**Background**

We make small electronic hobby goods and their parts, and sell through toy and electronics shops. Customers who fly indoors want a camera quadcopter that can brush a wall or a flat hand without damage, and that folds to go in a coat pocket. We need a caged, folding camera quadcopter at a low price, where every gram and every assembly minute counts. We plan 30,000 a year.

We mould and die-cast, stamp, turn and mill, bend wire, populate circuit boards and assemble by hand. Regular suppliers provide motors, cells, radio and camera modules, springs, screws, rubber and foam.

**Goals**

- Fly for 7 minutes on one charge, drawing 14 W on average.
- Lift at least 1.5 times its own weight at full power.
- Hover in place indoors, without satellite positioning.
- Carry a camera that the pilot can aim, between flights, anywhere from level to straight down.
- Control reach 30 m, live video 20 m.
- Show from across a room which way it faces.

**Constraints**

- Under 100 g ready to fly, cage included, to stay below the registration limit.
- Ready to fly, no more than 250 mm wide, 220 mm long and 70 mm high.
- Folded, with the cage off, no more than 80 mm across body and arms.
- The cage turns aside walls, furniture and a flat hand, and comes off without tools.
- Each rotor mount bears 0.5 N upward in a gust.
- The battery is 3.7 V and is charged outside the aircraft from a 5 V USB lead. It changes by hand with the cage on: it stays in against 5 N and comes out below 15 N.
- One press on the body stops all rotors, even if the software hangs.
- Dry indoor use; it lands on smooth floors and tables.

## Design

**What the brief comes down to**

I budget 80 g, which is 0.785 N, or 0.196 N per rotor in hover. Seven minutes at 14 W takes 14 × 7/60 = 1.63 Wh. A 3.7 V, 450 mAh cell holds 1.67 Wh. The gust load of 0.5 N at a rotor 48.5 mm from its hinge gives 24 N mm at the hinge. That is small, so wires, fingers and moulding set most sizes.

**Lift within 250 mm**

1. *Four 92 mm rotors, 120 mm apart across and 88 mm along.* Ideal hover power falls as the disc grows. A 65 mm disc would need 92/65 = 1.4 times the rotor power and cut a flight of seven minutes to under six. With its cage, the 92 mm disc makes the aircraft 227 mm wide.

2. *Direct-drive brushless motors, size 1103, 6,000 rpm/V.* Brushed motors with gears are cheaper, but add gears and brush wear. These motors give 60/(2π × 6,000) = 1.59 mN m per ampere. Less 0.17 A of drag, hover at 1.1 A gives 1.5 mN m, and the 1.8 A limit gives 2.6 mN m. I estimate 0.35 N per rotor at the limit, or 1.4/0.785 = 1.8 times the weight.

**Folding past each other**

3. *Rear arms 18 mm lower than the front ones.* Each arm swings 104° to lie beside the body. At one height, front and rear arms would cross and collide. The rear blade eyes stand 10.8 mm above their deck, and the front arm with its cover reaches 7.0 mm below its own: 17.8 mm together. The rear arms fold first. The step also separates the rotor discs, which overlap by 4 mm in plan. Long legs in front and short feet behind level the aircraft.

4. *Blades on pivots.* A rigid 92 mm propeller would take every knock in full, and would fit an 80 mm package only when lined up with the body. Each nylon blade turns on a 2.6 mm post of the motor bell, is thrown straight by spin, and gives way when it strikes something.

5. *Hinges moulded into arm and hull.* A 4.3 mm boss above and a 3.8 mm stub below stand nearly 9 mm apart, so the gust puts 24/9 = 2.7 N on each, under 1 MPa on the boss. The boss is hollow, with a 2.3 mm way for six 0.55 mm wires. They rise on the axis, so folding only twists them. A side slit lets them in with plugs already fitted.

6. *A spring finger as detent.* The motor's reaction pushes each arm toward folded with at most 2.6 mN m. A curved finger under the root carries a wedge tooth that should hold about 30 mN m, to be tested. A separate spring and ball would add parts to four hinges.

**A cage that comes off**

7. *Six polypropylene mouldings.* A cage that stayed on the arms would be 107 mm across at each rotor, too wide to fold. So four under guards snap onto the motor pods, and two top guards, each spanning a pair of rotors, clip onto their rims with ten forks each. A strap on a 0.3 mm film hinge locks each under guard round its arm. The blade tips clear the lower rim by 5.3 mm, and the thumb lugs on the upper rim by 3.7 mm.

**Body, battery and board**

8. *Three ABS shells with 1 mm walls.* The front hinges sit between top and lower shell, the rear ones between lower shell and belly cover, so closing the body captures the arms.

9. *A battery drawer at the tail.* The pack slides in a tunnel with 0.15 mm each side and 0.2 mm above. Chamfers on its upper edges let it enter only the right way up. A tongue in the floor holds it by a 45° barb, aimed at 9 N, so there is no release button. Case and tunnel roof are flame-retardant ABS.

10. *One main board over the tunnel.* It carries the flight processor, barometer, receiver and four speed controllers. The top button works an on/off chip that cuts the motor supply without the processor. A downward optical-flow camera holds position. Both radios have 31 mm wires, a quarter wave at 2.4 GHz.

**Aiming and being seen**

11. *Camera set by hand.* A servo would add mass and wiring for something set between flights. Two curved spring washers press with 3 N each and give about 4 mN m of friction; fixed stops lie at level and straight down.

12. *Lamps.* A colour lamp on each arm and two white ones in the nose show the heading.

**Making**

At 30,000 a year every plastic piece is injection moulded:
- ABS for shells, arms, covers and camera housing: stiff, and it takes thread-forming screws. Walls have draft, and partings follow the hull's edges.
- Flame-retardant ABS for battery case and bay roof.
- Polypropylene for the guards, for its film hinges and snaps. The top guard parts through the middle of its round ribs.
- Nylon for blades, clear SAN for lenses.
- Circuit boards are etched and reflowed; foams are die cut.
- Bought: motors, cell, charging lead, cameras, video module, connectors, switch, spring washers and 40 screws.

**Assembly**

1. Screw each motor to its arm, add lens and lamp board, lay the wires into the boss and screw on the cover.
2. Close the camera halves round washers, bracket and module.
3. Fit the video module and flow camera in the belly cover.
4. Seat the rear arms in the lower shell, then screw on belly cover and camera.
5. Drop in the bay roof, front arms and main board; press in nine plugs.
6. Hook on the top shell and screw it down.
7. Check the motor directions, then fit the blades.
8. Weld the battery case and slide the pack in.
9. Snap on the under guards, then the top guards, and shut the straps.

For service, the blades come off with one screw each. The board and plugs lie under the top shell, which two screws and two flat-faced snap hooks hold, so it is not meant to be opened often.

**Check against the brief**

- Size: met, 227 × 195 × 59 mm against 250 × 220 × 70 mm.
- Mass: met by estimate, about 80 g where under 100 g is asked; to be weighed.
- Folded width: met, 68 mm over the motor pods, and under 80 mm over the blades once they are laid parallel to the body by hand.
- Seven minutes and 14 W: to be tested. Hover at an estimated 3.2 A draws 3.7 × 3.2 = 11.8 W and uses 0.37 of 0.45 Ah. A steady 14 W would take 1.63 of the cell's 1.67 Wh, which leaves almost nothing for voltage sag and ageing, so a larger cell, with case and tunnel to suit, must be worked out before release.
- Lift: to be tested; 1.8 times the weight by estimate.
- Gust load: to be tested on the whole arm; the hinge boss sees under 1 MPa.
- Camera range: met, 0 to 90° between fixed stops.
- Battery change: to be tested. The pack clears the tail with less than 1 mm to spare before the rear guard, then drops out below; the latch is aimed at 9 N.
- Charging: outside the aircraft, by a separate 5 V USB lead that comes in the box and has a keyed plug for the pack's socket. Its lithium charger gives 0.22 A and stops at 4.2 V, so an empty pack takes a little over 0.45/0.22 = 2 hours.
- Position hold, radio reach and stop button: to be tested.
- Heading lamps: fitted; visibility across a room is to be tested.
- Cage: missed. It comes off without tools, but its protection is not yet enough against fingers or a hard push, and is otherwise to be tested.
- Price: not costed.

**Fingers can still reach the blades**

A hard push can bend the light, springy cage into the blades, and a fingertip fits between its ribs; folding blades and the current limit soften the result, but don't rule out a cut. Before release, the guards must be made close and stiff enough to keep fingers out even under a hard push, and be tested for it, which will cost grams, lift and flight time. How close and how deep their ribs must be, and how much of each that costs, has still to be worked out. The model doesn't have this change yet: it still shows the light, springy guards, with gaps that let a fingertip through.

Weak spots I accept:
- The arms fold only with all guards off.
- The stern clears the floor by 2.4 mm, enough for smooth floors only.
- The video module relies on moving air, so the aircraft switches itself off after two minutes at rest. How hot the module gets by then has still to be measured; if too hot, the time must be cut.

design.py (build123d, millimetres) builds the pieces and their assembly, and ends with product, the parts list, where each made piece names the folder of its shop programs. Its other words: bodies: what moves as one, the first standing still; joins: how the copies of a body hold; joints: a tree, each at 0 in the pose drawn; stops: copies that meet at the end of a range; followers: pushed along until they touch; cables: drawn only; order: each copy with the way it comes from, and how far; show: about six seconds of the product at work; limbs: a latch, tab or flap that bends as part of its piece; yearly: how many are made in a year; spec: the ratings, loads, sizes and flows of such a product; drives: what moves each axis; balances: it walks, flies, swims or balances. Part 1 of 3:

FILE: design.py
"""Caged folding camera quadcopter, 80 g. The nose points to -y; left and right are the aircraft's own."""

import functools
import math

from build123d import *


# Airframe
TRACK = 120  # between left and right rotors
BASE = 88  # between front and rear rotors
DROP = 18  # the rear arms stand this much lower
DECK = 29.3  # motor seat of the front arms
ARM_ANGLE = 26
ARM = 48.5  # hinge to rotor
FOLD = 104
HINGE_X = TRACK / 2 - ARM * math.cos(math.radians(ARM_ANGLE))
HINGE_Y = BASE / 2 - ARM * math.sin(math.radians(ARM_ANGLE))
DRAFT, SHUT_OFF = 1, 3  # on walls, and where the mould's halves meet in a step
WALL = 1.0
PLAY = 0.2  # between moulded faces that run or slip

# Thread-forming screws 1.4 x 4 and their bosses
SCREW_D, SCREW_L, SCREW_HEAD_D, SCREW_HEAD_H = 1.4, 4, 2.7, 1.15
PILOT, PILOT_DEPTH, CLEARANCE, COUNTERBORE, BOSS, RECESS = 1.15, 3.6, 1.6, 3.0, 3.2, 1.3

# Shells: left halves of their outlines, seen from above
SEAM = 26.5  # top shell on lower shell
CHINE = 22.5  # widest line of the lower shell, and underside of its nose
BILGE = 18.5
BELLY_SEAM = 15.1  # lower shell on belly cover
FLOOR = BELLY_SEAM + WALL
WAIST = 12.55
TAIL = [(WAIST, 30), (9.8, 32.7), (0, 33.4)]
SPINE = [(0, -47), (7.2, -47), (9.7, -34), (11.3, -24), (12.2, -15), (WAIST, -9), *TAIL]
SHOULDERS = [(0, -48), (14.5, -48), (17, -38), (19.1, -29.5), (20.4, -23), (20.6, -16.2), (11, -8.6), (0, -8.6)]
NOSE = [(0, -45.3), (7.6, -44.8), (32, -31.8), (32, 50), (0, 50)]
NOSE_RAKE = 18
DECK_ROWS = [  # y, z at the side, z in the middle
    (-48, 28.6, 29.6), (-42, 31.3, 32.3), (-34, 33.2, 34.1), (-24, 34.6, 35.5), (-14, 35.3, 36.2),
    (-4, 35.5, 36.4), (6, 35.3, 36.3), (15, 34.6, 35.7), (24, 33.1, 34.3), (36, 29.4, 30.4),
]
HUMP_ROWS = [(-16, 31.6, 35.0), (-11, 33.4, 36.8), (-4, 34.4, 37.6), (6, 34.4, 37.7), (15, 33.6, 37.0), (24, 31.8, 35.3), (36, 27.2, 30.7)]
DECK_HALF, HUMP_HALF = 14, 12
SHOULDER_ROWS = [  # y, x and z of the crease, z at the spine
    (-49, 13.0, 28.4, 28.6), (-39, 15.0, 31.3, 32.2), (-30, 16.9, 32.8, 33.7),
    (-21, 18.3, 33.9, 34.7), (-14, 18.8, 34.3, 35.0), (-7, 19.0, 34.4, 35.1),
]
SHOULDER_LEAN = 0.56
TAIL_NOTCH = [(10.7, 23.5), (16, 19), (16, 40), (10.2, 40)]
TAIL_NOTCH_Z = 27.5
PANEL_LINE = [(0, -14), (7.8, -14), (9.6, -9), (15, -9)]
NOSE_LINE = [(0, -41.9), (7.9, -41.4)]
GROOVE_W, GROOVE_DEPTH = 0.5, 0.25
NOSE_BAND = [(0, SEAM), (15.9, SEAM), (15.9, 28.4), (14.3, 27.3), (8.2, 26.9), (6.8, 27.5), (0, 27.5)]  # x, z
GRILLE_ROWS, GRILLE_COUNT, GRILLE_PITCH, GRILLE_SLOT = (28.0, 28.9, 29.8), 10, 1.3, (0.9, 0.45)
NOSE_LAMP_X, NOSE_LAMP_Z, NOSE_LAMP_Y, NOSE_LAMP_D = 11.2, 28.8, -39.6, 2.0
BUTTON_Y, BUTTON_R, BUTTON_GAP, BUTTON_NECK, BUTTON_ROOT = 5.5, 4.2, 0.5, 4.2, 12.5
BUTTON_TONGUE_T, BUTTON_LOST = 0.7, 0.3  # and its travel before it meets the switch
HOOK_Y, HOOK_W, HOOK_T, HOOK_BARB = 25.2, 3, 0.9, 0.45
TAIL_RIB_X, TAIL_RIB_Y = 3, 29  # they hold the bay roof down
LOWER_NOSE = [(0, -46.0), (7.8, -45.5), (16.2, -40.9), (17, -38), (19.3, -28.6), (11, -24.5), (0, -24.5)]
CHIN, CHIN_NOTCH_Y = [(-47, 25.3), (-38, CHINE)], -45  # y, z
JOWL = [(0, -60), (12.1, -60), (22.8, -15), (0, -15)]
JOWL_Z, JOWL_RAKE = 25.6, 32
TUB_FRONT = -28
BILGE_RAKE = 20
SPONSON = [(10.8, 13.2), (20.7, 18.4), (20.7, 25.6), (10.8, 29)]
SPONSON_TOP, SPONSON_CORNER = 17.2, 1.5
SPONSON_POCKET = [(12.9, 15.7), (18.2, 18.4), (17.6, 19.2), (12.9, 19.2)]
SPONSON_ROOM = [(9.6, 18.4), (13.4, 18.4), (13.4, 19.3), (16.9, 21.8), (15.7, 23.4), (12.8, 21.3), (12.8, 27.1), (9.6, 27.1)]
KEEL = [(0, -26.6), (8.5, -26.6), (11.3, -23.8), (11.3, 15), (0, 15)]
KEEL_Z, KEEL_CHINE, KEEL_RAKE = 9.5, 13.7, 28
VENT_X, VENT_W, VENT_PITCH, VENT_COUNT = (3.2, 9.6), 1.5, 2.8, 8  # under and beside the video module
OUTLET_W, OUTLET_Z = 14, 12.3  # its warm air leaves by the stern, round the battery latch
VIDEO_SLOT = (6.9, 9.1, -25, -18.6)  # in the floor, for the video lead and its plug
STERN_FOOT, STERN_HEAD = 12, 8.5  # y of the deep stern's front face at its bottom and top
STERN_HALF, STERN_END = 11.5, 31.8
STERN_BRACE = [(9.2, 24.4), (18.9, 28.6), (18.7, 29.1), (9.2, 31.6)]  # behind the rear arm's open stop
BRACE_POCKET = [(11.6, 25.7), (16.0, 27.9), (16.0, 28.6), (11.6, 29.7)]
SHELL_SCREWS = [(side * 14.2, -32.2) for side in (1, -1)]
BRACKET_SCREWS = [(side * 9.3, -32.2) for side in (1, -1)]
KEEL_SCREWS = [(side * 5, -20.5) for side in (1, -1)]
STERN_SCREWS = [(side * 7.2, 25) for side in (1, -1)]
STERN_BOSS_Z = 11.5

# Battery latch: a tongue in the floor, whose barb holds the pack with 9 N and gives way to a pull
LATCH_ROOT, LATCH_END, LATCH_W, LATCH_T, LATCH_SWING = 18.5, 33.4, 6, 1.8, 6
LATCH_BARB, LATCH_RAKE = 1.2, 45
LATCH_PRELOAD = 0.4  # it still presses with the pack against its front stop and the bay's roof

# Arm hinges; heights are from the chine
PIVOT, PIVOT_H, THRUST_D, STUB, STUB_CORE, COLLAR_D = 4.5, 1.4, 7.0, 4.0, 2.0, 5.2
WIRE_WAY, WIRE_SLOT = 2.3, 2.0  # through the boss, and from its socket into the body
WIRE_SLIT, WIRE_SLIT_ANGLE = 1.0, -110  # the leads are laid sideways into the boss, with their plugs on
SHELF_Z, SHELF_T, SHELF_R, SHELF_REACH = -0.6, 1.5, 3.0, 5.6
FINGER_R, FINGER_W, FINGER_TOP, FINGER_ROOT_T, FINGER_TIP_T, FINGER_SWING = 5.4, 2.8, 1.3, 1.8, 1.2, 5
FINGER_SIDE_FILLET, FINGER_FACE_FILLET = 0.5, 1.2  # at its root: beside it, and over and under it
DETENT_LIFT, DETENT_RAKE, DETENT_PRELOAD = 0.7, 40, 0.15  # the finger's tooth holds the arm open with about 30 mN m, and holds it folded
STOP_H, OPEN_STOP, FOLDED_STOP = SEAM - CHINE, (-4.5, 5.0), (7.3, 9.1)  # from and to, along the arm
STERN_Z = CHINE - DROP + SHELF_Z - SHELF_T

# Arms, from the motor's axis on the deck; x points outward
ARM_W, ARM_DEPTH, ROOT_DEPTH = 7.0, 6.0, 4.3
ARM_WALL = 1.05
POD_R, POD_BLEND = 7.3, 6
ROOT_STEP = (-40.9, -39.6)
RIDGE_H, RIDGE_W, RIDGE_TIP, RIDGE_ROOT, RIDGE_SLANT, RIDGE_RAMP = 2.3, 4.8, -14.8, -40.2, 3.2, 1.2
COVER_T, COVER_SCREWS = 1.0, (-34.5, -4.3)
ROOT_RIB_TOP, ROOT_RIB_RUN = -1.9, 4  # the cover's rib inside the root keeps its height this far from the hinge
POD_NOTCH_W, POD_NOTCH_X, POD_NOTCH_Z = 3.4, 6.6, -1.25  # for the under guard's catch
LAMP_X, LENS_D, LENS_FLANGE, LENS_POCKET, LENS_H = -12, 3.8, 4.5, 3.2, 2.2
LAMP_BOARD = (9.4, 4.5, 0.8)
LAMP_BOARD_X, LAMP_BOARD_TOP, LAMP_LEAD_X, LAMP_LEAD_PITCH = -12.3, -2.3, -3.6, 1.3
LEG_TOP, LEG_TOE = (2.0, 9.0, 6.4), (0.9, 4.2, 3.8)  # centre, length, width
FOOT_TOP, FOOT_TOE = (2.0, 6.0, 5.0), (2.6, 4.2, 3.8)

# Motor 1103, three M1.4 on a 6.6 circle
BELL_D, BELL_Z, BELL_TOP, BELL_WALL = 14.4, 0.4, 7.9, 0.5
BELL_SEAM = 6.3  # between the steel ring and the aluminium cap
STATOR_D, STACK, STACK_Z, TEETH = 11, 3, 2.8, 9
MOTOR_BASE_D, MOTOR_BASE_H, MOTOR_TUBE_D, MOTOR_TUBE_H, MOTOR_PCD = 8.8, 2.0, 4.2, 6.4, 6.6
SHAFT, BUSH_D, BUSH_H = 1.5, 3, 1.6
POST_R, POST_D, POST_TOP, POST_THREAD = 4.4, 2.6, 10.1, 2.7
MOTOR_SLOT, MOTOR_SLOT_R, MOTOR_SLOT_ANGLE = (4.8, 1.8), 5.0, 60  # in the deck, for the motor's plug

# Blades, from the pivot; x along the span, y toward the leading edge
EYE_D, EYE_H, EYE_RECESS = 5.4, 2.8, 0.8
EYE_Z = BELL_TOP + PLAY / 2
BLADE_ROWS = [  # x, leading y and z, trailing y and z, thickness
    (1.7, 1.6, 1.7, -1.6, 1.0, 1.2),
    (5, 3.6, 2.2, -3.8, 0.5, 1.2),
    (10, 5.5, 2.4, -6.8, -1.0, 1.1),
    (16, 6.2, 2.4, -7.3, -1.6, 1.1),
    (24, 5.9, 2.4, -5.9, -0.9, 1.0),
    (33, 4.9, 2.3, -3.2, 0.4, 1.0),
    (41.6, 3.0, 2.1, -0.6, 1.5, 0.8),
]
BLADE_CAMBER = 0.04
BLADE_EDGE = 0.55  # blunt enough to fill
BLADE_SWING = (-130, 81)
ROTOR_POSE = (90, 86, 90, 91)

# Cage
RIM_R, RIM_D, RIM_Z, RIM_END, RIM_WAIST = 52.5, 2.0, 42.3, -48, 40.7
RING_R, RING_Z, RING_D, SMALL_RING_R, APEX_Z = 32.5, 12.7, 1.45, 12.8, 16.3
SPOKE_D, SPOKE_FIRST, KNOTS = 1.3, 25.5, (2.5, 1.9)
BAR_Y, BRACE_X = 8.3, 24.3
CLIP_ANGLES, CLIP_SPAN, CLIP_T = (79.5, 32, 20, -28, -39.5), 5.5, 0.8
CLIP_CATCH, CLIP_GRIP = 0.3, 0.06  # each leg reaches under the lower rim and presses on its side
THUMB_ANGLE, THUMB_L, THUMB_W, THUMB_T = 37, 10, 1.8, 1.2
UNDER_RIM_R, UNDER_RIM_SPAN, UNDER_RIB_ANGLE, UNDER_RIB_Z, UNDER_RIB_BEND = 52.3, 67, 60, -3.7, 35
UNDER_RIB_W, UNDER_RIB_DEPTHS = 1.8, (2.8, 2.6, 1.9)  # at the cup, the bend and the rim
UNDER_RIM_Z = RIM_Z - RIM_D - DECK
CUP_TOP, CUP_WALL, CUP_FLOOR, CRADLE_END = -1.9, 1.0, 1.0, -22.8
POD_CATCH, POD_CATCH_W = 0.45, 3  # the barb on the cup's tab
STRAP_X, STRAP_W, STRAP_T, STRAP_PAD_D = -19.6, 5.8, 1.2, 2.6
STRAP_CATCH, STRAP_CATCH_W, STRAP_CATCH_Z, STRAP_UNDERCUT = 0.8, 3, -3.2, 12  # the hook inside its tip
FILM_Y, FILM_Z, FILM_T, FILM_L = 6.0, CUP_TOP, 0.3, 1.4  # folded, the film makes half a turn and the lands beside it lie face to face

# Camera, from its tilt axis
CAMERA_Y, CAMERA_Z = -39.5, 14.3
CAMERA_W, CAMERA_H, CAMERA_CORNER, CAMERA_FACE, CAMERA_BEZEL = 15.4, 11.6, 3.9, 7.5, 9.0
TRUNNION_D, KNUCKLE_R, CHEEK_IN, CHEEK_OUT, KNUCKLE_CAP_R, KNUCKLE_CAP_X = 3.0, 4.3, 8.1, 11.6, 2.7, 12.9
BRACKET_BACK, BRACKET_BAR = 9.6, (-4.0, -2.1)  # the plate's end and the cross bar's faces, along y
CAMERA_ROOM = 12.6  # between the side walls, which are thicker to carry the trunnions
TRUNNION_END, WASHER_GAP, WASHER_POCKET = 6.2, 0.75, 5.8
SPRING_WASHER, SPRING_WASHER_FREE = (3.2, 5.4, 0.1), 1.05  # each presses with 3 N; the two hold the head with 4 mN m
CAMERA_SCREWS = [(4.9, 2.8), (-4.9, -2.8)]  # x, z
SENSOR, LENS_BARREL = 5.8, 4.0

# Battery, from the middle of its front end
BATTERY_Y, BATTERY_L, BATTERY_W, BATTERY_H, CASE_WALL = -18, 48.5, 19.4, 10.2, 1.05
BATTERY_Z = FLOOR + BATTERY_H / 2
BATTERY_STROKE = TAIL[-1][1] - BATTERY_Y + PLAY  # it is out before it meets the rear guard
CASE_CHAMFER = 0.4
CASE_KEY = 1.8  # the lid's long edges are chamfered, so the pack enters only the right way up
GRIP_L, GRIP_W, GRIP_T, GRIP_LIP = 9, 12, 1.2, 1.2
CELL, PROTECTION_BOARD = (17, 40, 7.5), (16, 0.8, 6.4)
CASE_PINS = [(side * 7.7, 2.0) for side in (1, -1)]
POWER_PLUG, POWER_PIN, POWER_PITCH, POWER_KEY, POWER_RISER = (6.4, 4.4, 3.6), 1.0, 2.0, (1.4, 0.6), (5, 3)
SOCKET_LIP, PLUG_LIP, WELD_RIDGE = 0.8, 0.9, 0.3
PROTECTION_Y = SOCKET_LIP + POWER_PLUG[1]
CELL_FRONT = BATTERY_L - CASE_WALL - PLAY - CELL[1]

# Bay roof, between the battery and the main board
BAY_WALL, BAY_SIDE_PLAY, BAY_FOOT, BAY_SEAT, BAY_END, BAY_TONGUE = 1.05, 0.15, 17.2, 19.5, 22, 31.3
BAY_TOP = FLOOR + BATTERY_H + PLAY

# Boards and modules
BOARD_Z, BOARD_T = 28.8, 0.8
BOARD = [(0, -38.6), (13.1, -38.6), (13.1, -35.8), (11.1, -34.6), (11.1, 8.3), (9.2, 10.2), (9.2, 26.5), (0, 26.5)]
BOARD_SCREWS = [(side * 5.2, -29.7) for side in (1, -1)]
BOARD_POSTS, BOARD_STUDS = (-10, 7), [(side * 7.5, 25.3) for side in (1, -1)]
BOARD_PAD_AT, BOARD_PAD, BOARD_PAD_ROOM = (0, 16.5), (6, 6, 4), 3.0  # squeezed, it holds the board on its posts and damps it
PLUG_PITCH, SOCKET_BACK, SOCKET_FRONT, SOCKET_H = 1.2, 2.0, 2.5, 1.55  # Pico-EZmate
SOCKET_X, MOTOR_SOCKETS, LAMP_SOCKETS = 6.3, (-22.7, 19.5), (-16.2, 13.0)  # front and rear
VIDEO_SOCKET = (0, -34.5)
BATTERY_PLUG_Y = BATTERY_Y - PLUG_LIP - POWER_PLUG[1] + POWER_RISER[1] / 2
BAROMETER, BAROMETER_H, FOAM, FOAM_ROOM = (0, -9.5), 0.95, (4, 4, 5), 4.1
AERIAL_PAD, AERIAL = (8.2, 2.6), 31
SWITCH_H = 1.6
VIDEO_MODULE, VIDEO_Y, TAPE = (14, 23, 2.8), -5.5, (6, 19, 0.5)
FLOW_CAMERA, FLOW_Y, FLOW_LENS = (7, 7, 3.6), 17.4, 4.0

CORNERS = {"front left": (1, -1), "front right": (-1, -1), "rear left": (1, 1), "rear right": (-1, 1)}
BASE_UP = (Align.CENTER, Align.CENTER, Align.MIN)


# ---------------------------------------------------------------- shared features


def both_sides(half):
    return [*half, *[(-x, y) for x, y in reversed(half) if x]]


def polar(r, angle):
    return r * math.cos(math.radians(angle)), r * math.sin(math.radians(angle))


def outline(points, inset=0):
    anticlockwise = sum(a[0] * b[1] - a[1] * b[0] for a, b in zip(points, [*points[1:], points[0]])) > 0
    with BuildSketch() as plan:
        Polygon(*(points if anticlockwise else points[::-1]), align=None)
        if inset:
            offset(amount=-inset, kind=Kind.INTERSECTION)
    return plan.sketch


def drafted(plan, z0, z1, draft=DRAFT):
    """The plan at z0, extruded up or down to z1 and narrowing on the way."""
    with BuildPart() as block:
        extrude(plan, amount=abs(z1 - z0), dir=(0, 0, 1), taper=draft)
    return Pos(0, 0, z0) * (block.part if z1 > z0 else block.part.mirror(Plane.XY))


def pin(d, z0, z1, at=(0, 0), draft=DRAFT):
    """A boss or a core pin of diameter d at z0, narrowing toward z1."""
    height, foot = abs(z1 - z0), Plane((*at, z0), x_dir=(1, 0, 0), z_dir=(0, 0, z1 - z0))
    if not draft:
        return Solid.make_cylinder(d / 2, height, foot)
    return Solid.make_cone(d / 2, d / 2 - height * math.tan(math.radians(draft)), height, foot)


def pad(x0, x1, y0, y1, z0, z1, draft=DRAFT):
    """A rectangular rib or pocket, narrowing from z0 toward z1."""
    return drafted(outline([(x0, y0), (x1, y0), (x1, y1), (x0, y1)]), z0, z1, draft)


def profile(points, plane, length):
    """A polygon on a plane, extruded by half the length to each side."""
    with BuildPart() as bar:
        with BuildSketch(plane):
            Polygon(*points, align=None)
        extrude(amount=length / 2, both=True)
    return bar.part


def pair(part):
    return [part, part.mirror(Plane.YZ)]


def heading(corner):
    sx, sy = CORNERS[corner]
    return math.degrees(math.atan2(sy * math.sin(math.radians(ARM_ANGLE)), sx * math.cos(math.radians(ARM_ANGLE))))


def hand(corner):
    """1 where the arm folds anticlockwise and its rotor turns clockwise, seen from above."""
    return -CORNERS[corner][0] * CORNERS[corner][1]


def arm_place(corner):
    sx, sy = CORNERS[corner]
    return Pos(sx * TRACK / 2, sy * BASE / 2, DECK - DROP * (sy > 0)) * Rot(0, 0, heading(corner))


# ---------------------------------------------------------------- shells


def crowned(rows, half, inset):
    with BuildPart() as roof:
        for y, side, middle in rows:
            with BuildSketch(Plane.XZ.offset(-y)):
                with BuildLine():
                    ThreePointArc((half, side - inset), (0, middle - inset), (-half, side - inset))
                    Polyline((-half, side - inset), (-half, BILGE), (half, BILGE), (half, side - inset))
                make_face()
        loft()
    return roof.part


def nose_block(inset=0):
    """All that lies behind the raked nose."""
    return drafted(outline(both_sides(NOSE), inset - math.tan(math.radians(NOSE_RAKE))), SEAM - 1, 40, NOSE_RAKE)


@functools.cache
def top_skin(inset=0):
    """The top shell as one solid, or the room inside it."""
    foot = SEAM - bool(inset)
    with BuildPart() as shoulders:
        for y, x, crease, inner in SHOULDER_ROWS:
            with BuildSketch(Plane.XZ.offset(-y)):
                edge = x - 0.6 * inset
                Polygon(*both_sides([(edge + SHOULDER_LEAN * (crease - inset - BILGE), BILGE), (edge, crease - inset), (x - 8, inner - inset)]), align=None)
        loft()
        add(drafted(outline(both_sides(SHOULDERS), inset), foot, 40), mode=Mode.INTERSECT)
    with BuildPart() as skin:
        add(crowned(DECK_ROWS, DECK_HALF, inset))
        add(crowned(HUMP_ROWS, HUMP_HALF, inset))
        add(drafted(outline(both_sides(SPINE), inset), foot, 40), mode=Mode.INTERSECT)
        add(shoulders.part)
        add(nose_block(1.1 * inset), mode=Mode.INTERSECT)
        add(pair(drafted(outline(TAIL_NOTCH, -inset - 0.2), 40, TAIL_NOTCH_Z - inset)), mode=Mode.SUBTRACT)
    return skin.part


def arm_window():
    """The front left arm's sweep through the shoulder."""
    near, far = [(arm_place("front left") * Pos(x, -ARM_W / 2 - PLAY / 2)).position for x in (-ARM - 2.2, -ARM + 12)]
    return [(near.X, near.Y), (far.X, far.Y), (far.X, -9.6), (near.X, -9.6)]


def groove(line):
    with BuildSketch() as track:
        with BuildLine():
            Polyline(*[(-x, y) for x, y in reversed(line) if x], *line)
            offset(amount=GROOVE_W / 2, kind=Kind.INTERSECTION)
        make_face()
    return drafted(track.sketch, 40, 30, 0) - top_skin(GROOVE_DEPTH)


def button_slot():
    with BuildSketch() as slot:
        for grow, mode in ((BUTTON_GAP, Mode.ADD), (0, Mode.SUBTRACT)):
            with Locations((0, BUTTON_Y)):
                Circle(BUTTON_R + grow, mode=mode)
                Rectangle(BUTTON_NECK + 2 * grow, BUTTON_ROOT - BUTTON_Y, align=(Align.CENTER, Align.MIN), mode=mode)
    return drafted(slot.sketch, 40, 34, 0)


def hook():
    """The left snap hook, which catches under the sponson's roof."""
    out, catch = WAIST - WALL - PLAY, SPONSON_TOP - WALL - 0.1
    with BuildPart() as tab:
        add(pad(out - HOOK_T - 0.1, out + 0.08, HOOK_Y - HOOK_W / 2 - 0.15, HOOK_Y + HOOK_W / 2 + 0.15, TAIL_NOTCH_Z - 0.4, catch - 1.9, 0.5))
        add(profile(
            [(out - 0.3, catch), (out + PLAY + HOOK_BARB, catch), (out + PLAY + HOOK_BARB, catch - 0.5), (out - 0.3, catch - 1.7)],
            Plane.XZ.offset(-HOOK_Y), HOOK_W - 0.2,
        ))
    return tab.part


def front_bore(top):
    """It narrows over the boss's chamfer, and so leaves the shoulder its full wall."""
    hinge, neck = (HINGE_X, -HINGE_Y), DECK + PIVOT_H - 0.2
    return pin(PIVOT, DECK, neck, hinge, 0.5) + pin(PIVOT - 0.02, neck, neck + 0.5, hinge, 45) + pin(PIVOT - 1.02, neck + 0.5, top, hinge, 0.5)


def front_socket(outside, top, bottom):
    """A ring round the front left arm's boss, open inboard for the wires."""
    hinge, half = (HINGE_X, -HINGE_Y), WIRE_SLOT / 2 + 0.05
    with BuildPart() as ring:
        add(pin(outside, top, bottom, hinge))
        add([pad(HINGE_X - 6, HINGE_X, -HINGE_Y - half, -HINGE_Y + half, DECK, 37), front_bore(37)], mode=Mode.SUBTRACT)
    return ring.part


def foam_seat(d, at, z):
    return pin(d, 38, z, at) - pin(d - 2.1, z, 38, at)


def top_fittings():
    """What hangs from the roof: hinge sockets, screw bosses, lens holders, stops over the board, tail ribs, the button's plunger and the foams' seats."""
    board_top = BOARD_Z + BOARD_T
    holder = pad(NOSE_LAMP_X - 2.2, NOSE_LAMP_X + 2.2, -45, NOSE_LAMP_Y + 0.1, 34, SEAM + 0.3)
    stops = [pad(10.1, WAIST, y - 0.6, y + 0.6, 36, board_top + 0.15) for y in BOARD_POSTS]
    tail_rib = pad(TAIL_RIB_X - 0.55, TAIL_RIB_X + 0.55, TAIL_RIB_Y, TAIL[-1][1], 36, BAY_TOP + BAY_WALL, 0.5)
    with BuildPart() as fittings:
        add([piece for left in (front_socket(THRUST_D + 0.3, 36, DECK + PLAY), holder, tail_rib, *stops) for piece in pair(left)])
        add([pin(BOSS + 0.3, 36, CHINE + RECESS + WALL, at, 0.7) for at in SHELL_SCREWS])
        add(pin(2.0, 38, board_top + SWITCH_H + BUTTON_LOST, (0, BUTTON_Y)))
        add([foam_seat(FOAM[0] + 0.4, BAROMETER, board_top + FOAM_ROOM), foam_seat(BOARD_PAD[0], BOARD_PAD_AT, board_top + BOARD_PAD_ROOM)])
    return fittings.part


def nose_openings():
    """Lens holes and grille, drawn out toward -y."""
    with BuildPart() as openings:
        with BuildSketch(Plane.XZ.offset(-NOSE_LAMP_Y - 0.3)):
            with Locations((NOSE_LAMP_X, NOSE_LAMP_Z), (-NOSE_LAMP_X, NOSE_LAMP_Z)):
                Circle((NOSE_LAMP_D + PLAY) / 2)
        extrude(amount=8)
    with BuildPart() as grille:
        with BuildSketch(Plane.XZ.offset(-NOSE_LAMP_Y)):
            with Locations(*[(0, z) for z in GRILLE_ROWS]), GridLocations(GRILLE_PITCH, 0, GRILLE_COUNT, 1):
                Rectangle(*GRILLE_SLOT)
        extrude(amount=8)
        add(nose_block(GROOVE_DEPTH), mode=Mode.SUBTRACT)
    return [openings.part, grille.part]


@functools.cache
def make_top_shell():
    with BuildPart() as band:
        add(drafted(outline(both_sides(NOSE), -0.3), SEAM, 30, NOSE_RAKE / 2))
        add(profile(both_sides(NOSE_BAND), Plane.XZ.offset(44), 8), mode=Mode.INTERSECT)
    with BuildPart() as room:
        add(top_skin(WALL))
        add(top_skin(BUTTON_TONGUE_T) & pad(-BUTTON_NECK / 2 - 0.2, BUTTON_NECK / 2 + 0.2, BUTTON_Y + 3, BUTTON_ROOT + 0.5, 34, 40, 0))
        add(top_fittings(), mode=Mode.SUBTRACT)
    with BuildPart() as shell:
        add(top_skin())
        add(band.part)
        add(room.part, mode=Mode.SUBTRACT)
        add([groove(PANEL_LINE), groove(NOSE_LINE), button_slot()], mode=Mode.SUBTRACT)
        add(pair(drafted(outline(arm_window()), SEAM - 1, DECK + PLAY)), mode=Mode.SUBTRACT)
        add(pair(front_socket(THRUST_D, DECK + 2 * PLAY, DECK)))
        add(pair(front_bore(DECK + PIVOT_H + 0.5)), mode=Mode.SUBTRACT)
        seat = CHINE + RECESS + WALL
        add([pin(BOSS, SEAM, seat, at) for at in SHELL_SCREWS])
        add([pin(PILOT, seat, seat + PILOT_DEPTH + 0.4, at, 0.5) for at in SHELL_SCREWS], mode=Mode.SUBTRACT)
        add(pair(hook()))
        add(nose_openings(), mode=Mode.SUBTRACT)
    return shell.part


def shelf_plan(grow=0):
    """From the front left hinge's axis, like the finger: the hull lies toward -x, and the arm folds toward +y."""
    back = -ARM_W / 2 - WALL - 0.12
    along_arm = [(SHELF_R, 0), (OPEN_STOP[1], -ARM_W / 2), (OPEN_STOP[1], back), (OPEN_STOP[0], back)]
    corners = [tuple(Vector(point).rotate(Axis.Z, -ARM_ANGLE))[:2] for point in along_arm]
    with BuildSketch() as plan:
        Circle(SHELF_R + grow)
        add(outline([(-SHELF_REACH, SHELF_R), (0, SHELF_R), *corners], -grow))
    return plan.sketch


def finger_plan(grow=0):
    """Straight out from the hull, then a quarter turn round the hinge."""
    half, far = FINGER_W / 2 + grow, 2 * FINGER_R
    with BuildSketch() as plan:
        Circle(FINGER_R + half)
        Circle(FINGER_R - half, mode=Mode.SUBTRACT)
        add(outline([(0, -grow), (far, -grow), (far, far), (0, far)]), mode=Mode.INTERSECT)
        with Locations((-SHELF_REACH / 2, FINGER_R)):
            Rectangle(SHELF_REACH, 2 * half)
    return plan.sketch


def under_flank(arm_angle, side):
    """All that lies under the flank of the tooth on which one edge of the arm's root bears."""
    edge, run, far = DECK - ROOT_DEPTH - COVER_T - CHINE, 1 / math.tan(math.radians(DETENT_RAKE)), 3 * FINGER_R
    foot, crest = [(side * (ARM_W / 2 + (z - edge - DETENT_PRELOAD) * run), z) for z in (FINGER_TOP, edge + DETENT_LIFT)]
    section = [(-side * far, SHELF_Z), (-side * far, FINGER_TOP), foot, crest, (side * far, crest[1]), (side * far, SHELF_Z)]
    return Rot(0, 0, arm_angle) * profile(section, Plane.YZ, 2 * far)


def detent_finger():
    """A tapered spring. Its tooth stands between the open and the folded arm, and is drawn its preload into the open one."""
    root, tip = FINGER_TOP - FINGER_ROOT_T, FINGER_TOP - FINGER_TIP_T
    with BuildPart() as finger:
        extrude(Pos(0, 0, root) * finger_plan(), amount=STOP_H, dir=(0, 0, 1))
        add(under_flank(-ARM_ANGLE, 1), mode=Mode.INTERSECT)
        add(under_flank(FOLD - ARM_ANGLE, -1), mode=Mode.INTERSECT)
        add(profile([(-2, root), (FINGER_R + FINGER_W, root), (FINGER_R + FINGER_W, tip)], Plane.XZ, 4 * FINGER_R), mode=Mode.SUBTRACT)
    return finger.part


def finger_root(hull):
    """The fillets with which the finger leaves the hull, so far from the aircraft's middle."""
    wall = hull - HINGE_X
    views = (
        (Plane.XY, FINGER_R, FINGER_W, FINGER_SIDE_FILLET, Mode.ADD),
        (Plane.XZ, FINGER_TOP - FINGER_ROOT_T / 2, FINGER_ROOT_T, FINGER_FACE_FILLET, Mode.INTERSECT),
    )
    with BuildPart() as root:
        for plane, middle, across, r, mode in views:
            with BuildSketch(plane):
                with Locations((wall, middle)):
                    Rectangle(2 * FINGER_FACE_FILLET, across)
                    Rectangle(2 * r, across + 2 * r)
                with Locations(*[(wall + r, middle + side * (across / 2 + r)) for side in (1, -1)]):
                    Circle(r, mode=Mode.SUBTRACT)
            extrude(amount=2 * FINGER_R, both=True, mode=mode)
    return root.part


@functools.cache
def hinge_seat(hull):
    """Shelf, detent finger and both stops."""
    side = ARM_W / 2 + 0.02
    with BuildPart() as seat:
        extrude(Pos(0, 0, SHELF_Z) * shelf_plan(), amount=SHELF_T, dir=(0, 0, -1))
        add([detent_finger(), finger_root(hull)])
        add(Rot(0, 0, -ARM_ANGLE) * pad(*OPEN_STOP, -side - WALL - 0.1, -side + 0.035, SHELF_Z, STOP_H, 0.5))
        add(Rot(0, 0, FOLD - ARM_ANGLE) * pad(*FOLDED_STOP, side - 0.04, side + 4.2, SHELF_Z - SHELF_T, STOP_H, 0.5))
    return seat.part


def at_hinges(feature, front):
    """A feature of the front left hinge, set at both front or both rear hinges."""
    left = Pos(HINGE_X, -HINGE_Y, CHINE) * feature
    return pair(left if front else Pos(0, 0, -DROP) * left.mirror(Plane.XZ))


@functools.cache
def lower_skin(inset=0):
    """The lower shell without its sponsons as one solid, or the room inside it."""
    tub, nose = both_sides([(0, TUB_FRONT), (WAIST, TUB_FRONT), *TAIL]), both_sides(LOWER_NOSE)
    lean = math.tan(math.radians(DRAFT))
    with BuildPart() as tray:
        if inset:
            add(drafted(outline(nose, inset), SEAM + 1, CHINE + inset))
            add(pad(-WAIST, WAIST, -50, CHIN_NOTCH_Y + inset, CHINE, SEAM + 1), mode=Mode.SUBTRACT)
        else:
            add(drafted(outline(nose, -STOP_H * lean), CHINE, SEAM))
        jowl = outline(both_sides(JOWL), inset * 1.2)
        add(drafted(jowl, JOWL_Z, CHINE - 1, JOWL_RAKE) + drafted(jowl, JOWL_Z, SEAM + 2, 0), mode=Mode.INTERSECT)
        add(profile([(y, z + inset) for y, z in CHIN] + [(CHIN[1][0], BILGE), (CHIN[0][0], BILGE)], Plane.YZ, 50), mode=Mode.SUBTRACT)
    with BuildPart() as skin:
        if inset:
            add(drafted(outline(tub, inset - (SEAM + 1 - BILGE) * lean), SEAM + 1, BILGE))
        else:
            add(drafted(outline(tub, -STOP_H * lean), CHINE, SEAM))
            add(drafted(outline(tub, -STOP_H * lean), CHINE, BILGE))
        add(drafted(outline(tub, inset), BILGE, BELLY_SEAM + inset, BILGE_RAKE))
        add(tray.part)
    return skin.part


def sponson_span():
    front, back, foot = SPONSON[0][1] - 0.1, SPONSON[3][1] + 0.1, DECK - DROP
    return profile([(front, foot), (back, foot), (back + 0.8, SEAM), (front - 0.8, SEAM)], Plane.YZ, 60)


@functools.cache
def sponson():
    with BuildPart() as block:
        add(drafted(outline(SPONSON), DECK - DROP + PLAY, SPONSON_TOP, 2))
        fillet([edge for edge in block.edges().group_by(Axis.Z)[1] if edge.center().X > HINGE_X], SPONSON_CORNER)
        fillet([edge for edge in block.edges() if edge.center().X > 12 and edge.center().Z > SPONSON_TOP - PLAY], 1.0)
        add(pin(THRUST_D, DECK - DROP + 2 * PLAY, DECK - DROP, (HINGE_X, HINGE_Y)))
        add(pad(SPONSON[0][0], WAIST + 0.2, 0, 40, DECK - DROP + PLAY, CHINE + WALL / 2, 0.5) & sponson_span())  # buttress
        add(pad(0, STERN_HALF + 0.45, 0, 40, 0, BELLY_SEAM, 0.6), mode=Mode.SUBTRACT)
    return block.part


def sponson_room():
    """The rear left hinge socket, and the way into the bay for its wires and the snap hook."""
    (inner, front), (_, back) = SPONSON_ROOM[0], SPONSON_ROOM[-1]
    with BuildPart() as room:
        add(drafted(outline(SPONSON_ROOM), DECK - DROP - 1, SPONSON_TOP - WALL))
        add(drafted(outline(SPONSON_POCKET), DECK - DROP, SPONSON_TOP - WALL - 0.1))
        add(pin(PIVOT, DECK - DROP, SPONSON_TOP - WALL, (HINGE_X, HINGE_Y), 0.5))
        add(pad(inner, WAIST - WALL + 0.03, front, back, BILGE + 0.5, BELLY_SEAM, 0.5))
    return room.part


def bay_mouth():
    half = BATTERY_W / 2 + 0.2
    return pad(-half - 0.6, half + 0.6, 28, 40, SEAM + 1, FLOOR, SHUT_OFF)


def lower_fittings():
    """What stands in the lower shell: bosses, the ribs under the bay roof, and the holder into which the battery plug drops."""
    width, length, height = POWER_PLUG
    front, back = BATTERY_Y - PLUG_LIP - length - 1.2, BATTERY_Y - 0.05
    with BuildPart() as holder:
        add(pad(-width / 2 - 1.1, width / 2 + 1.1, front, back, FLOOR - 0.2, BATTERY_Z + height / 2, 0.5))
        add(pad(-width / 2 - 0.1, width / 2 + 0.1, front + 1.05, back - 0.75, BATTERY_Z + height, BATTERY_Z - height / 2 - 0.05, 0.5), mode=Mode.SUBTRACT)
        add(pad(-2.4, 2.4, front - 1, back + 1, BATTERY_Z + height, FLOOR), mode=Mode.SUBTRACT)
    with BuildPart() as fittings:
        add(holder.part)
        add([pin(BOSS + 0.2, CHINE + 0.5, BOARD_Z, at) for at in BOARD_SCREWS])
        add([pin(BOSS, CHINE + 0.5, CHINE + PILOT_DEPTH + 0.7, at) for at in BRACKET_SCREWS])
        add([pin(COUNTERBORE + 1.8, CHINE + 0.5, CHINE + RECESS + WALL, at) for at in SHELL_SCREWS])
        for y in BOARD_POSTS:
            add(pair(pad(BATTERY_W / 2 + 0.3, WAIST - WALL, y - 0.7, y + 0.7, FLOOR - 0.2, BAY_SEAT, 0.5)))
            add(pair(pad(BATTERY_W / 2 + 0.8, WAIST - 0.3, y - 0.66, y + 0.66, BILGE - 0.5, BAY_SEAT, 0.5)))
    return fittings.part


def chin_notch():
    return profile(both_sides([(0, BILGE), (10, BILGE), (6.6, SEAM - 0.6), (0, SEAM - 0.6)]), Plane.XZ.offset(2 - CHIN_NOTCH_Y), 4)


def latch_slots():
    return pair(pad(LATCH_W / 2, LATCH_W / 2 + 1, LATCH_ROOT, 40, FLOOR + 1, BELLY_SEAM - 1, 0))


def latch():
    """The tongue and the rib across its root."""
    run, under = 1 / math.tan(math.radians(LATCH_RAKE)), FLOOR - LATCH_T
    foot = BATTERY_Y + BATTERY_L - BATTERY_H / 2 * math.tan(math.radians(DRAFT)) - CASE_CHAMFER - LATCH_PRELOAD * run
    crest = foot + LATCH_BARB * run
    section = [(LATCH_ROOT, under), (LATCH_END, under), (LATCH_END, FLOOR), (crest, FLOOR + LATCH_BARB), (foot, FLOOR), (LATCH_ROOT, FLOOR)]
    return [profile(section, Plane.YZ, LATCH_W), pad(-LATCH_W - 2, LATCH_W + 2, LATCH_ROOT - 1.3, LATCH_ROOT + 0.02, BELLY_SEAM + 0.5, under - 1.2)]


@functools.cache
def make_lower_shell():
    with BuildPart() as shell:
        add(lower_skin())
        add([*at_hinges(hinge_seat(WAIST), front=True), *pair(sponson())])
        add([chin_notch(), lower_skin(WALL), bay_mouth(), *pair(sponson_room())], mode=Mode.SUBTRACT)
        add(lower_fittings())
        add([pin(BOSS + 0.1, BELLY_SEAM, KEEL_Z + RECESS + WALL, at) for at in KEEL_SCREWS])
        add([pin(BOSS + 0.1, BELLY_SEAM, STERN_BOSS_Z, at) for at in STERN_SCREWS])
        add(latch_slots(), mode=Mode.SUBTRACT)
        add(latch())
        holes = [pin(PILOT, KEEL_Z + RECESS + WALL, KEEL_Z + RECESS + WALL + PILOT_DEPTH, at, 0.5) for at in KEEL_SCREWS]
        holes += [pin(PILOT, STERN_BOSS_Z, STERN_BOSS_Z + PILOT_DEPTH, at, 0.5) for at in STERN_SCREWS]
        holes += [pin(PILOT, CHINE, CHINE + PILOT_DEPTH, at, 0.5) for at in BRACKET_SCREWS]
        holes += [pin(PILOT, BOARD_Z, BOARD_Z - PILOT_DEPTH - 0.4, at, 0.5) for at in BOARD_SCREWS]
        holes += [hole for at in SHELL_SCREWS for hole in (pin(COUNTERBORE, CHINE, CHINE + RECESS, at), pin(CLEARANCE, CHINE, SEAM, at, 0))]
        holes += [pin(STUB, CHINE - 3, CHINE + 1, (side * HINGE_X, -HINGE_Y), 0) for side in (1, -1)]
        add(holes, mode=Mode.SUBTRACT)
        add(pad(*VIDEO_SLOT, FLOOR + 0.2, BELLY_SEAM - 0.2), mode=Mode.SUBTRACT)
    return shell.part


@functools.cache
def belly_skin(inset=0):
    """The belly cover as one solid, or the room inside it."""
    top, keel = BELLY_SEAM + bool(inset), outline(both_sides(KEEL), 1.13 * inset)
    with BuildPart() as skin:
        for z, front, lean in ((STERN_Z + inset, STERN_FOOT, 0.15 * bool(inset)), (top, STERN_HEAD, 0.15 * (not inset))):
            with BuildSketch(Plane.XY.offset(z)):
                half, end = STERN_HALF - lean, STERN_END - lean
                add(outline(both_sides([(half, front), (half, end - 2.5), (half - 2.5, end)]), 1.12 * inset))
        loft(ruled=True)
        add(drafted(keel, KEEL_CHINE, top, 0))
        add(drafted(keel, KEEL_CHINE, KEEL_Z + inset, KEEL_RAKE))
    return skin.part


def belly_notches():
    """Ways through the rim for the camera's flat cable, the warm air and the battery latch, and the rear wires and hooks."""
    top = BELLY_SEAM + 1
    return [
        pad(-2.3, 2.3, -28, -24, top, KEEL_CHINE + 0.1),
        pad(-OUTLET_W / 2, OUTLET_W / 2, 29, 34, top, OUTLET_Z),
        *pair(pad(9.8, 12, SPONSON_ROOM[0][1], SPONSON_ROOM[-1][1], top, BELLY_SEAM - 1.5)),
    ]


@functools.cache
def make_belly_cover():
    seats = [(at, KEEL_Z, KEEL_Z + RECESS + WALL) for at in KEEL_SCREWS] + [(at, STERN_Z, STERN_BOSS_Z) for at in STERN_SCREWS]
    half, stop_top = FLOW_CAMERA[0] / 2 + 0.1, CHINE - DROP + STOP_H
    brace = drafted(outline(STERN_BRACE), STERN_Z, stop_top, 0.5) - drafted(outline(BRACE_POCKET), stop_top, STERN_Z + SHELF_T)
    with BuildPart() as cover:
        add(belly_skin())
        add([*at_hinges(hinge_seat(STERN_HALF - 0.1), front=False), *pair(brace)])
        add([belly_skin(WALL), *belly_notches()], mode=Mode.SUBTRACT)
        add([pin(COUNTERBORE + 2.3, bottom + 0.5, top, at) for at, bottom, top in seats])
        add(pad(-half - 1.1, half + 1.1, FLOW_Y - half - 1.1, FLOW_Y + half + 1.1, STERN_Z + 0.5, STERN_Z + WALL + 2))
        add(pad(-half, half, FLOW_Y - half, FLOW_Y + half, STERN_Z + 4, STERN_Z + WALL), mode=Mode.SUBTRACT)
        for at, bottom, top in seats:
            add([pin(COUNTERBORE + 0.1, bottom, top - WALL, at, 0.5), pin(CLEARANCE, bottom, top, at, 0)], mode=Mode.SUBTRACT)
        add([pin(STUB, STERN_Z - 1, STERN_Z + SHELF_T + 0.5, (side * HINGE_X, HINGE_Y), 0) for side in (1, -1)], mode=Mode.SUBTRACT)
        with BuildSketch(Plane.XY.offset(KEEL_Z)):
            with Locations((0, VIDEO_Y)), GridLocations(sum(VENT_X), VENT_PITCH, 2, VENT_COUNT):
                Rectangle(VENT_X[1] - VENT_X[0], VENT_W)
        extrude(amount=KEEL_CHINE - KEEL_Z, mode=Mode.SUBTRACT)
        add(pin(FLOW_LENS + PLAY, STERN_Z - 1, STERN_Z + 2, (0, FLOW_Y), 0), mode=Mode.SUBTRACT)
    return cover.part


# ---------------------------------------------------------------- arms


def arm_plan(inset=0, start=-ARM):
    with BuildSketch() as plan:
        Circle(POD_R - inset)
        with Locations((start / 2, 0)):
            SlotCenterToCenter(-start, ARM_W - 2 * inset)
        fillet([v for v in plan.vertices() if -POD_R < v.X < 0 and abs(v.Y) > 1], POD_BLEND + inset)
    return plan.sketch


def under_arm(lift=0):
    """All that lies under the joint of arm and cover, which steps up at the root."""
    high, low, (step_top, step_foot) = lift - ROOT_DEPTH, lift - ARM_DEPTH, (x + lift / 2 for x in ROOT_STEP)
    return profile([(-2 * ARM, high), (step_top, high), (step_foot, low), (ARM, low), (ARM, -ARM), (-2 * ARM, -ARM)], Plane.XZ, ARM)


def ridge(inset=0):
    with BuildPart() as back:
        for z, half, short in ((-inset, ARM_W / 2 - ARM_DEPTH * math.tan(math.radians(DRAFT)), 0), (RIDGE_H - inset, RIDGE_W / 2, RIDGE_RAMP)):
            half, short = half - inset * (1.15 if z <= 0 else 0.7), short + inset
            slant = RIDGE_SLANT * half / ARM_W
            middle = RIDGE_ROOT + RIDGE_SLANT / 2 + short
            with BuildSketch(Plane.XY.offset(z)):
                Polygon((middle - slant, -half), (RIDGE_TIP - short, -half), (RIDGE_TIP - short, half), (middle + slant, half), align=None)
        loft(ruled=True)
    return back.part


@functools.cache
def arm_skin(inset=0):
    with BuildPart() as skin:
        add(drafted(arm_plan(inset), -ARM_DEPTH - bool(inset), -inset))
        add(ridge(inset))
    return skin.part


def motor_screws():
    return [polar(MOTOR_PCD / 2, 120 * k) for k in range(3)]


def wire_slit():
    """Through the boss, the deck and the wall that faces the open stop."""
    half = WIRE_SLIT / 2 + 0.1
    return Pos(-ARM, 0) * Rot(0, 0, WIRE_SLIT_ANGLE) * pad(0, ARM_W / 2 + 1, -half, half, PIVOT_H + PLAY, -ROOT_DEPTH - PLAY)


def pod_notch(grow=0):
    return pad(POD_NOTCH_X - grow, POD_R + 1, -POD_NOTCH_W / 2 - grow, POD_NOTCH_W / 2 + grow, PLAY, POD_NOTCH_Z - grow)


@functools.cache
def make_arm_a():
    """Front left and rear right."""
    board_end = [LAMP_BOARD_X + way * (LAMP_BOARD[0] / 2 + 0.15) for way in (1, -1)]
    seat = -ARM_DEPTH - COVER_T + RECESS + WALL
    with BuildPart() as arm:
        add(arm_skin())
        add(arm_skin(ARM_WALL), mode=Mode.SUBTRACT)
        add(under_arm(), mode=Mode.SUBTRACT)
        add(pin(PIVOT - PLAY, 0, PIVOT_H, (-ARM, 0), 0.5))
        chamfer(arm.edges().filter_by(GeomType.CIRCLE).group_by(Axis.Z)[-1], 0.3)
        add([pin(BOSS + 0.1, RIDGE_H, seat, (x, 0), 0.5) & arm_skin(ARM_WALL / 2) for x in COVER_SCREWS])
        add(pad(RIDGE_ROOT, COVER_SCREWS[0], -1.3, 1.3, RIDGE_H, -ARM_WALL - 0.1) & arm_skin(ARM_WALL / 2))  # ties the boss to the ridge's end
        add(pod_notch(WALL) & arm_skin(ARM_WALL / 2))
        add([
            pad(x, x + way * 1.1, side * 1.4, side * 2.9, RIDGE_H, LAMP_BOARD_TOP - LAMP_BOARD[2], 0.5) & arm_skin(ARM_WALL / 2)
            for x, way in zip(board_end, (1, -1)) for side in (1, -1)
        ])
        add([pin(PILOT, seat, seat + PILOT_DEPTH + 0.1, (x, 0), 0.5) for x in COVER_SCREWS], mode=Mode.SUBTRACT)
        with BuildSketch(Plane.XY.offset(-ARM_WALL)):
            with Locations(*motor_screws()):
                Circle(CLEARANCE / 2)
            Circle(BUSH_D / 2 + PLAY)
            with Locations((LAMP_X, 0)):
                Circle((LENS_D + PLAY) / 2)
            with Locations(polar(MOTOR_SLOT_R, MOTOR_SLOT_ANGLE)):
                SlotOverall(*MOTOR_SLOT, rotation=MOTOR_SLOT_ANGLE + 90)
            with Locations((-ARM, 0)):
                Circle(WIRE_WAY / 2)
        extrude(amount=ARM_WALL + PIVOT_H, mode=Mode.SUBTRACT)
        add([wire_slit(), pod_notch()], mode=Mode.SUBTRACT)
    return arm.part


def make_arm_b():
    """Front right and rear left."""
    return mirror(make_arm_a(), Plane.XZ)


def leg(top, toe, z0, z1, inset=0):
    with BuildPart() as taper:
        for (x, length, width), z in ((top, z0), (toe, z1)):
            with BuildSketch(Plane.XY.offset(z)):
                with Locations((x, 0)):
                    RectangleRounded(length - 2 * inset, width - 2 * inset, 1.3 - inset)
        loft(ruled=True)
    return taper.part


def root_plan(width):
    with BuildSketch() as plan:
        SlotCenterPoint((COVER_SCREWS[0], 0), (-ARM, 0), width)
    return plan.sketch


def root_rib():
    """A horseshoe inside the arm's root: it sets the stub in line with the boss, and carries the stub's load to the screw."""
    screw, width, foot = COVER_SCREWS[0], ARM_W - 2 * ARM_WALL - PLAY - 0.04, -ARM_DEPTH - COVER_T / 2
    seat = -ARM_DEPTH - COVER_T + RECESS + WALL
    side = [(-2 * ARM, foot), (-2 * ARM, ROOT_RIB_TOP), (ROOT_RIB_RUN - ARM, ROOT_RIB_TOP), (screw - 2.2, seat), (screw - 1.2, seat), (screw - 1.2, foot)]
    with BuildPart() as rib:
        add(drafted(root_plan(width), foot, 0, 0.5))
        add(drafted(root_plan(width - 2 * ARM_WALL), 0, foot, 0.5), mode=Mode.SUBTRACT)
        add(profile(side, Plane.XZ, ARM_W), mode=Mode.INTERSECT)
        add(under_arm(-COVER_T / 2), mode=Mode.SUBTRACT)
    return rib.part

def arm_cover(top, toe, ground):
    bottom, root, shelf = -ARM_DEPTH - COVER_T, -ROOT_DEPTH - COVER_T, CHINE + SHELF_Z - DECK
    with BuildPart() as lip:
        add(drafted(arm_plan(ARM_WALL + PLAY, -ARM / 2), -ARM_DEPTH, -ARM_DEPTH + 0.8))
        add(drafted(arm_plan(ARM_WALL + 1.2, -ARM / 2), -ARM_DEPTH - 1, 0, 0), mode=Mode.SUBTRACT)
        split(bisect_by=Plane.YZ.offset(LAMP_X + 1), keep=Keep.TOP)
    with BuildPart() as cover:
        add(drafted(arm_plan(), bottom, 0, 0))
        add(under_arm(), mode=Mode.INTERSECT)
        add(under_arm(-COVER_T), mode=Mode.SUBTRACT)
        add([lip.part, root_rib()])
        add(leg(top, toe, bottom, ground))
        add(leg(top, toe, -ARM_DEPTH + 0.9, ground + 1.5, WALL), mode=Mode.SUBTRACT)
        add([pad(LAMP_X - 3.6, LAMP_X - 0.6, side * 1.2, side * 2.3, -ARM_DEPTH - 0.2, LAMP_BOARD_TOP - LAMP_BOARD[2], 0.5) for side in (1, -1)])
        for x in COVER_SCREWS:
            add(pin(COUNTERBORE + 1.8, bottom + 0.5, bottom + RECESS + WALL, (x, 0)))
            add([pin(COUNTERBORE, bottom, bottom + RECESS, (x, 0)), pin(CLEARANCE, bottom, 0, (x, 0), 0)], mode=Mode.SUBTRACT)
        add([pin(COLLAR_D, root, shelf + PLAY / 2, (-ARM, 0)), pin(STUB - PLAY, shelf + PLAY / 2, shelf - SHELF_T, (-ARM, 0), 0.5)])
        add(pin(STUB_CORE, -ROOT_DEPTH, shelf - SHELF_T + WALL, (-ARM, 0)), mode=Mode.SUBTRACT)
        chamfer(cover.edges().filter_by(GeomType.CIRCLE).filter_by(lambda e: e.center().X < -ARM + STUB).group_by(Axis.Z)[0], 0.3)
    return cover.part


@functools.cache
def make_leg_cover():
    return arm_cover(LEG_TOP, LEG_TOE, -DECK)


@functools.cache
def make_foot_cover():
    return arm_cover(FOOT_TOP, FOOT_TOE, DROP - DECK)


def make_lamp_lens():
    flange = -ARM_WALL - LAMP_BOARD_TOP
    with BuildPart() as lens:
        add(pin(LENS_FLANGE, 0, flange))
        add(pin(LENS_D, flange, LENS_H))
        add(pin(LENS_POCKET, 0, LENS_H - 1.1, draft=11), mode=Mode.SUBTRACT)
    return lens.part


def make_lamp_board():
    with BuildPart() as board:
        with BuildSketch():
            Rectangle(*LAMP_BOARD[:2])
        extrude(amount=LAMP_BOARD[2])
    return board.part


# ---------------------------------------------------------------- motors and blades


def make_motor_base():
    with BuildPart() as base:
        Cylinder(MOTOR_BASE_D / 2, MOTOR_BASE_H, align=BASE_UP)
        Cylinder(MOTOR_TUBE_D / 2, MOTOR_TUBE_H, align=BASE_UP)
        Cylinder(BUSH_D / 2, MOTOR_TUBE_H, align=BASE_UP, mode=Mode.SUBTRACT)
        with Locations(*motor_screws()):
            Cylinder(SCREW_D / 2, MOTOR_BASE_H, align=BASE_UP, mode=Mode.SUBTRACT)
    return base.part


def make_motor_bush():
    with BuildPart() as bush:
        Cylinder(BUSH_D / 2, BUSH_H, align=BASE_UP)
        Cylinder(SHAFT / 2 + 0.015, BUSH_H, align=BASE_UP, mode=Mode.SUBTRACT)
    return bush.part


def make_motor_stator():
    with BuildPart() as stator:
        with BuildSketch(Plane.XY.offset(STACK_Z)):
            Circle(STATOR_D / 2)
            Circle(STATOR_D / 2 - 0.5, mode=Mode.SUBTRACT)
            with PolarLocations(STATOR_D / 2, TEETH):
                Rectangle(2, 0.8, mode=Mode.SUBTRACT)
            Circle(MOTOR_TUBE_D / 2 + 0.7)
        extrude(amount=STACK)
        with Locations((0, 0, STACK_Z + STACK / 2)), PolarLocations(3.9, TEETH, 180 / TEETH):
            Box(2.5, 1.7, STACK + 1.1)  # coils
        Cylinder(MOTOR_TUBE_D / 2, MOTOR_TUBE_H, align=BASE_UP, mode=Mode.SUBTRACT)
    return stator.part


def make_motor_magnet():
    with BuildPart() as ring:
        with BuildSketch(Plane.XY.offset(STACK_Z - 0.5)):
            Circle(BELL_D / 2 - BELL_WALL)
            Circle(STATOR_D / 2 + 0.2, mode=Mode.SUBTRACT)
        extrude(amount=STACK + 1)
    return ring.part


def make_motor_bell():
    under = BELL_TOP - 1.1
    with BuildPart() as bell:
        with BuildSketch(Plane.XZ):
            Polygon(
                (0, -0.8), (1.3, -0.8), (1.3, -0.05), (SHAFT / 2, -0.05), (SHAFT / 2, MOTOR_TUBE_H + 0.05),
                (1.3, MOTOR_TUBE_H + 0.05), (1.3, under), (BELL_D / 2 - BELL_WALL, under), (BELL_D / 2 - BELL_WALL, BELL_Z),
                (BELL_D / 2, BELL_Z), (BELL_D / 2, BELL_SEAM - 0.15), (BELL_D / 2 - 0.15, BELL_SEAM), (BELL_D / 2, BELL_SEAM + 0.15),
                (BELL_D / 2, BELL_TOP - 0.3), (BELL_D / 2 - 0.3, BELL_TOP), (1.5, BELL_TOP),
                (1.5, BELL_TOP + 1), (SHAFT / 2, BELL_TOP + 1), (SHAFT / 2, BELL_TOP + 1.4), (0, BELL_TOP + 1.4), align=None,
            )
        revolve(axis=Axis.Z)
        with BuildSketch(Plane.XY.offset(under)):
            for start in (-32, 148):
                SlotArc(Edge.make_circle(4.7, start_angle=start, end_angle=start + 64), 2.6)  # air windows
        extrude(amount=1.2, mode=Mode.SUBTRACT)
        with Locations((0, POST_R, POST_TOP), (0, -POST_R, POST_TOP)):
            Cylinder(POST_D / 2, POST_TOP - BELL_TOP, align=(Align.CENTER, Align.CENTER, Align.MAX))
            Cylinder(0.8, POST_THREAD, align=(Align.CENTER, Align.CENTER, Align.MAX), mode=Mode.SUBTRACT)
    return bell.part


def camber_line(row):
    """Leading edge, middle and trailing edge of a blade section, as y and z."""
    _, lead, high, trail, low, _ = row
    return (lead, high), ((lead + trail) / 2, (high + low) / 2 + BLADE_CAMBER * (lead - trail)), (trail, low)


@functools.cache
def make_blade_ccw():
    with BuildPart() as blade:
        for row in BLADE_ROWS:
            upper, lower = ([(y, z + way * t / 2) for (y, z), t in zip(camber_line(row), (BLADE_EDGE, row[5], BLADE_EDGE))] for way in (1, -1))
            with BuildSketch(Plane.YZ.offset(row[0])):
                with BuildLine():
                    ThreePointArc(*upper)
                    Line(upper[2], lower[2])
                    ThreePointArc(*reversed(lower))
                    Line(lower[0], upper[0])
                make_face()
        loft()
        Cylinder(EYE_D / 2, EYE_H, align=BASE_UP)
        Cylinder((POST_D + PLAY) / 2, EYE_H, align=BASE_UP, mode=Mode.SUBTRACT)
        add(pin(4.1, EYE_H, EYE_H - EYE_RECESS), mode=Mode.SUBTRACT)
    return blade.part


def make_blade_cw():
    return mirror(make_blade_ccw(), Plane.XZ)


# ---------------------------------------------------------------- cage


def rib(edges, d):
    """A round rib along a run of lines and arcs."""
    path = Wire(edges)
    way = edges[0] % 0
    with BuildPart() as bar:
        with BuildSketch(Plane(edges[0] @ 0, x_dir=Vector(0, 0, 1) - way * way.Z, z_dir=way)):
            Circle(d / 2)
        sweep(path=path)
    return bar.part


def dome_z(r):
    crown = (RING_R**2 + (APEX_Z - RING_Z) ** 2) / (2 * (APEX_Z - RING_Z))
    return APEX_Z - crown + math.sqrt(crown**2 - r**2)


def spoke_path(start=0):
    """The dome's line in the XZ plane: a flat crown out to the large ring, and a steeper arc down to the rim."""
    crown = Edge.make_three_point_arc(*[(r, 0, dome_z(r)) for r in (start, RING_R / 2, RING_R)])
    return crown, Edge.make_tangent_arc(crown @ 1, crown % 1, (RIM_R, 0, 0))


def waist_radius():
    """The hollow arc of the rim between the two domes."""
    return ((TRACK / 2) ** 2 + RIM_WAIST**2 - RIM_R**2) / (2 * (RIM_R - RIM_WAIST))


def bridge_paths():
    """Centre lines of the two cross bars, the middle rib's two parts and the left brace."""
    x, y = polar(RING_R, SPOKE_FIRST + 120)
    knot, waist = Vector(TRACK / 2 + x, -y, RING_Z), waist_radius()
    reach = TRACK / 2 - math.sqrt(RING_R**2 - BAR_Y**2)
    foot = Vector(BRACE_X, math.sqrt(waist**2 - BRACE_X**2) - waist - RIM_WAIST, 0)
    start = Vector(0, knot.Y, RING_Z)
    return (
        Edge.make_line((-reach, BAR_Y, RING_Z), (reach, BAR_Y, RING_Z)),
        Edge.make_line((-knot.X, knot.Y, RING_Z), knot),
        Edge.make_line((0, BAR_Y, RING_Z), start),
        Edge.make_tangent_arc(start, (0, -1, 0), (0, -RIM_WAIST, 0)),
        Edge.make_tangent_arc(knot, Vector(foot.X - knot.X, foot.Y - knot.Y, 0).normalized() + (0, 0, -0.1), foot),
    )


def rim_clip():
    """A fork on the rim along +x: its two legs straddle the under guard's rim and catch below it."""
    inner, barb, centre = RIM_D / 2 - CLIP_GRIP, RIM_D / 2 - CLIP_CATCH, -RIM_D
    outer = inner + CLIP_T + 0.1
    half = [
        (outer - 0.5, 0.6), (outer, 0), (outer - 0.15, -3.9), (inner + 0.05, -3.9),
        (barb, centre - 1.1), (barb, centre - 0.75), (inner, centre - 0.35), (inner - 0.03, -1.2), (0.55, -0.85),
    ]
    with BuildPart() as clip:
        with BuildSketch(Plane.XZ.rotated((0, 0, -CLIP_SPAN / 2))):
            with Locations((UNDER_RIM_R, 0)):
                Polygon(*both_sides(half), align=None)
        revolve(axis=Axis.Z, revolution_arc=CLIP_SPAN)
    return clip.part


def thumb_lug():
    """Inside the rim along +x; a thumb under it lifts the forks off."""
    root, half = RIM_R - 0.4, THUMB_L / 2
    with BuildPart() as lug:
        with BuildSketch(Plane.XY.offset(-THUMB_T / 2 + 0.15)):
            with BuildLine():
                ThreePointArc((root, -half), (RIM_R - RIM_D / 2 - THUMB_W, 0), (root, half))
                Line((root, half), (root, -half))
            make_face()
        extrude(amount=THUMB_T, dir=(0, 0, 1))
    return lug.part
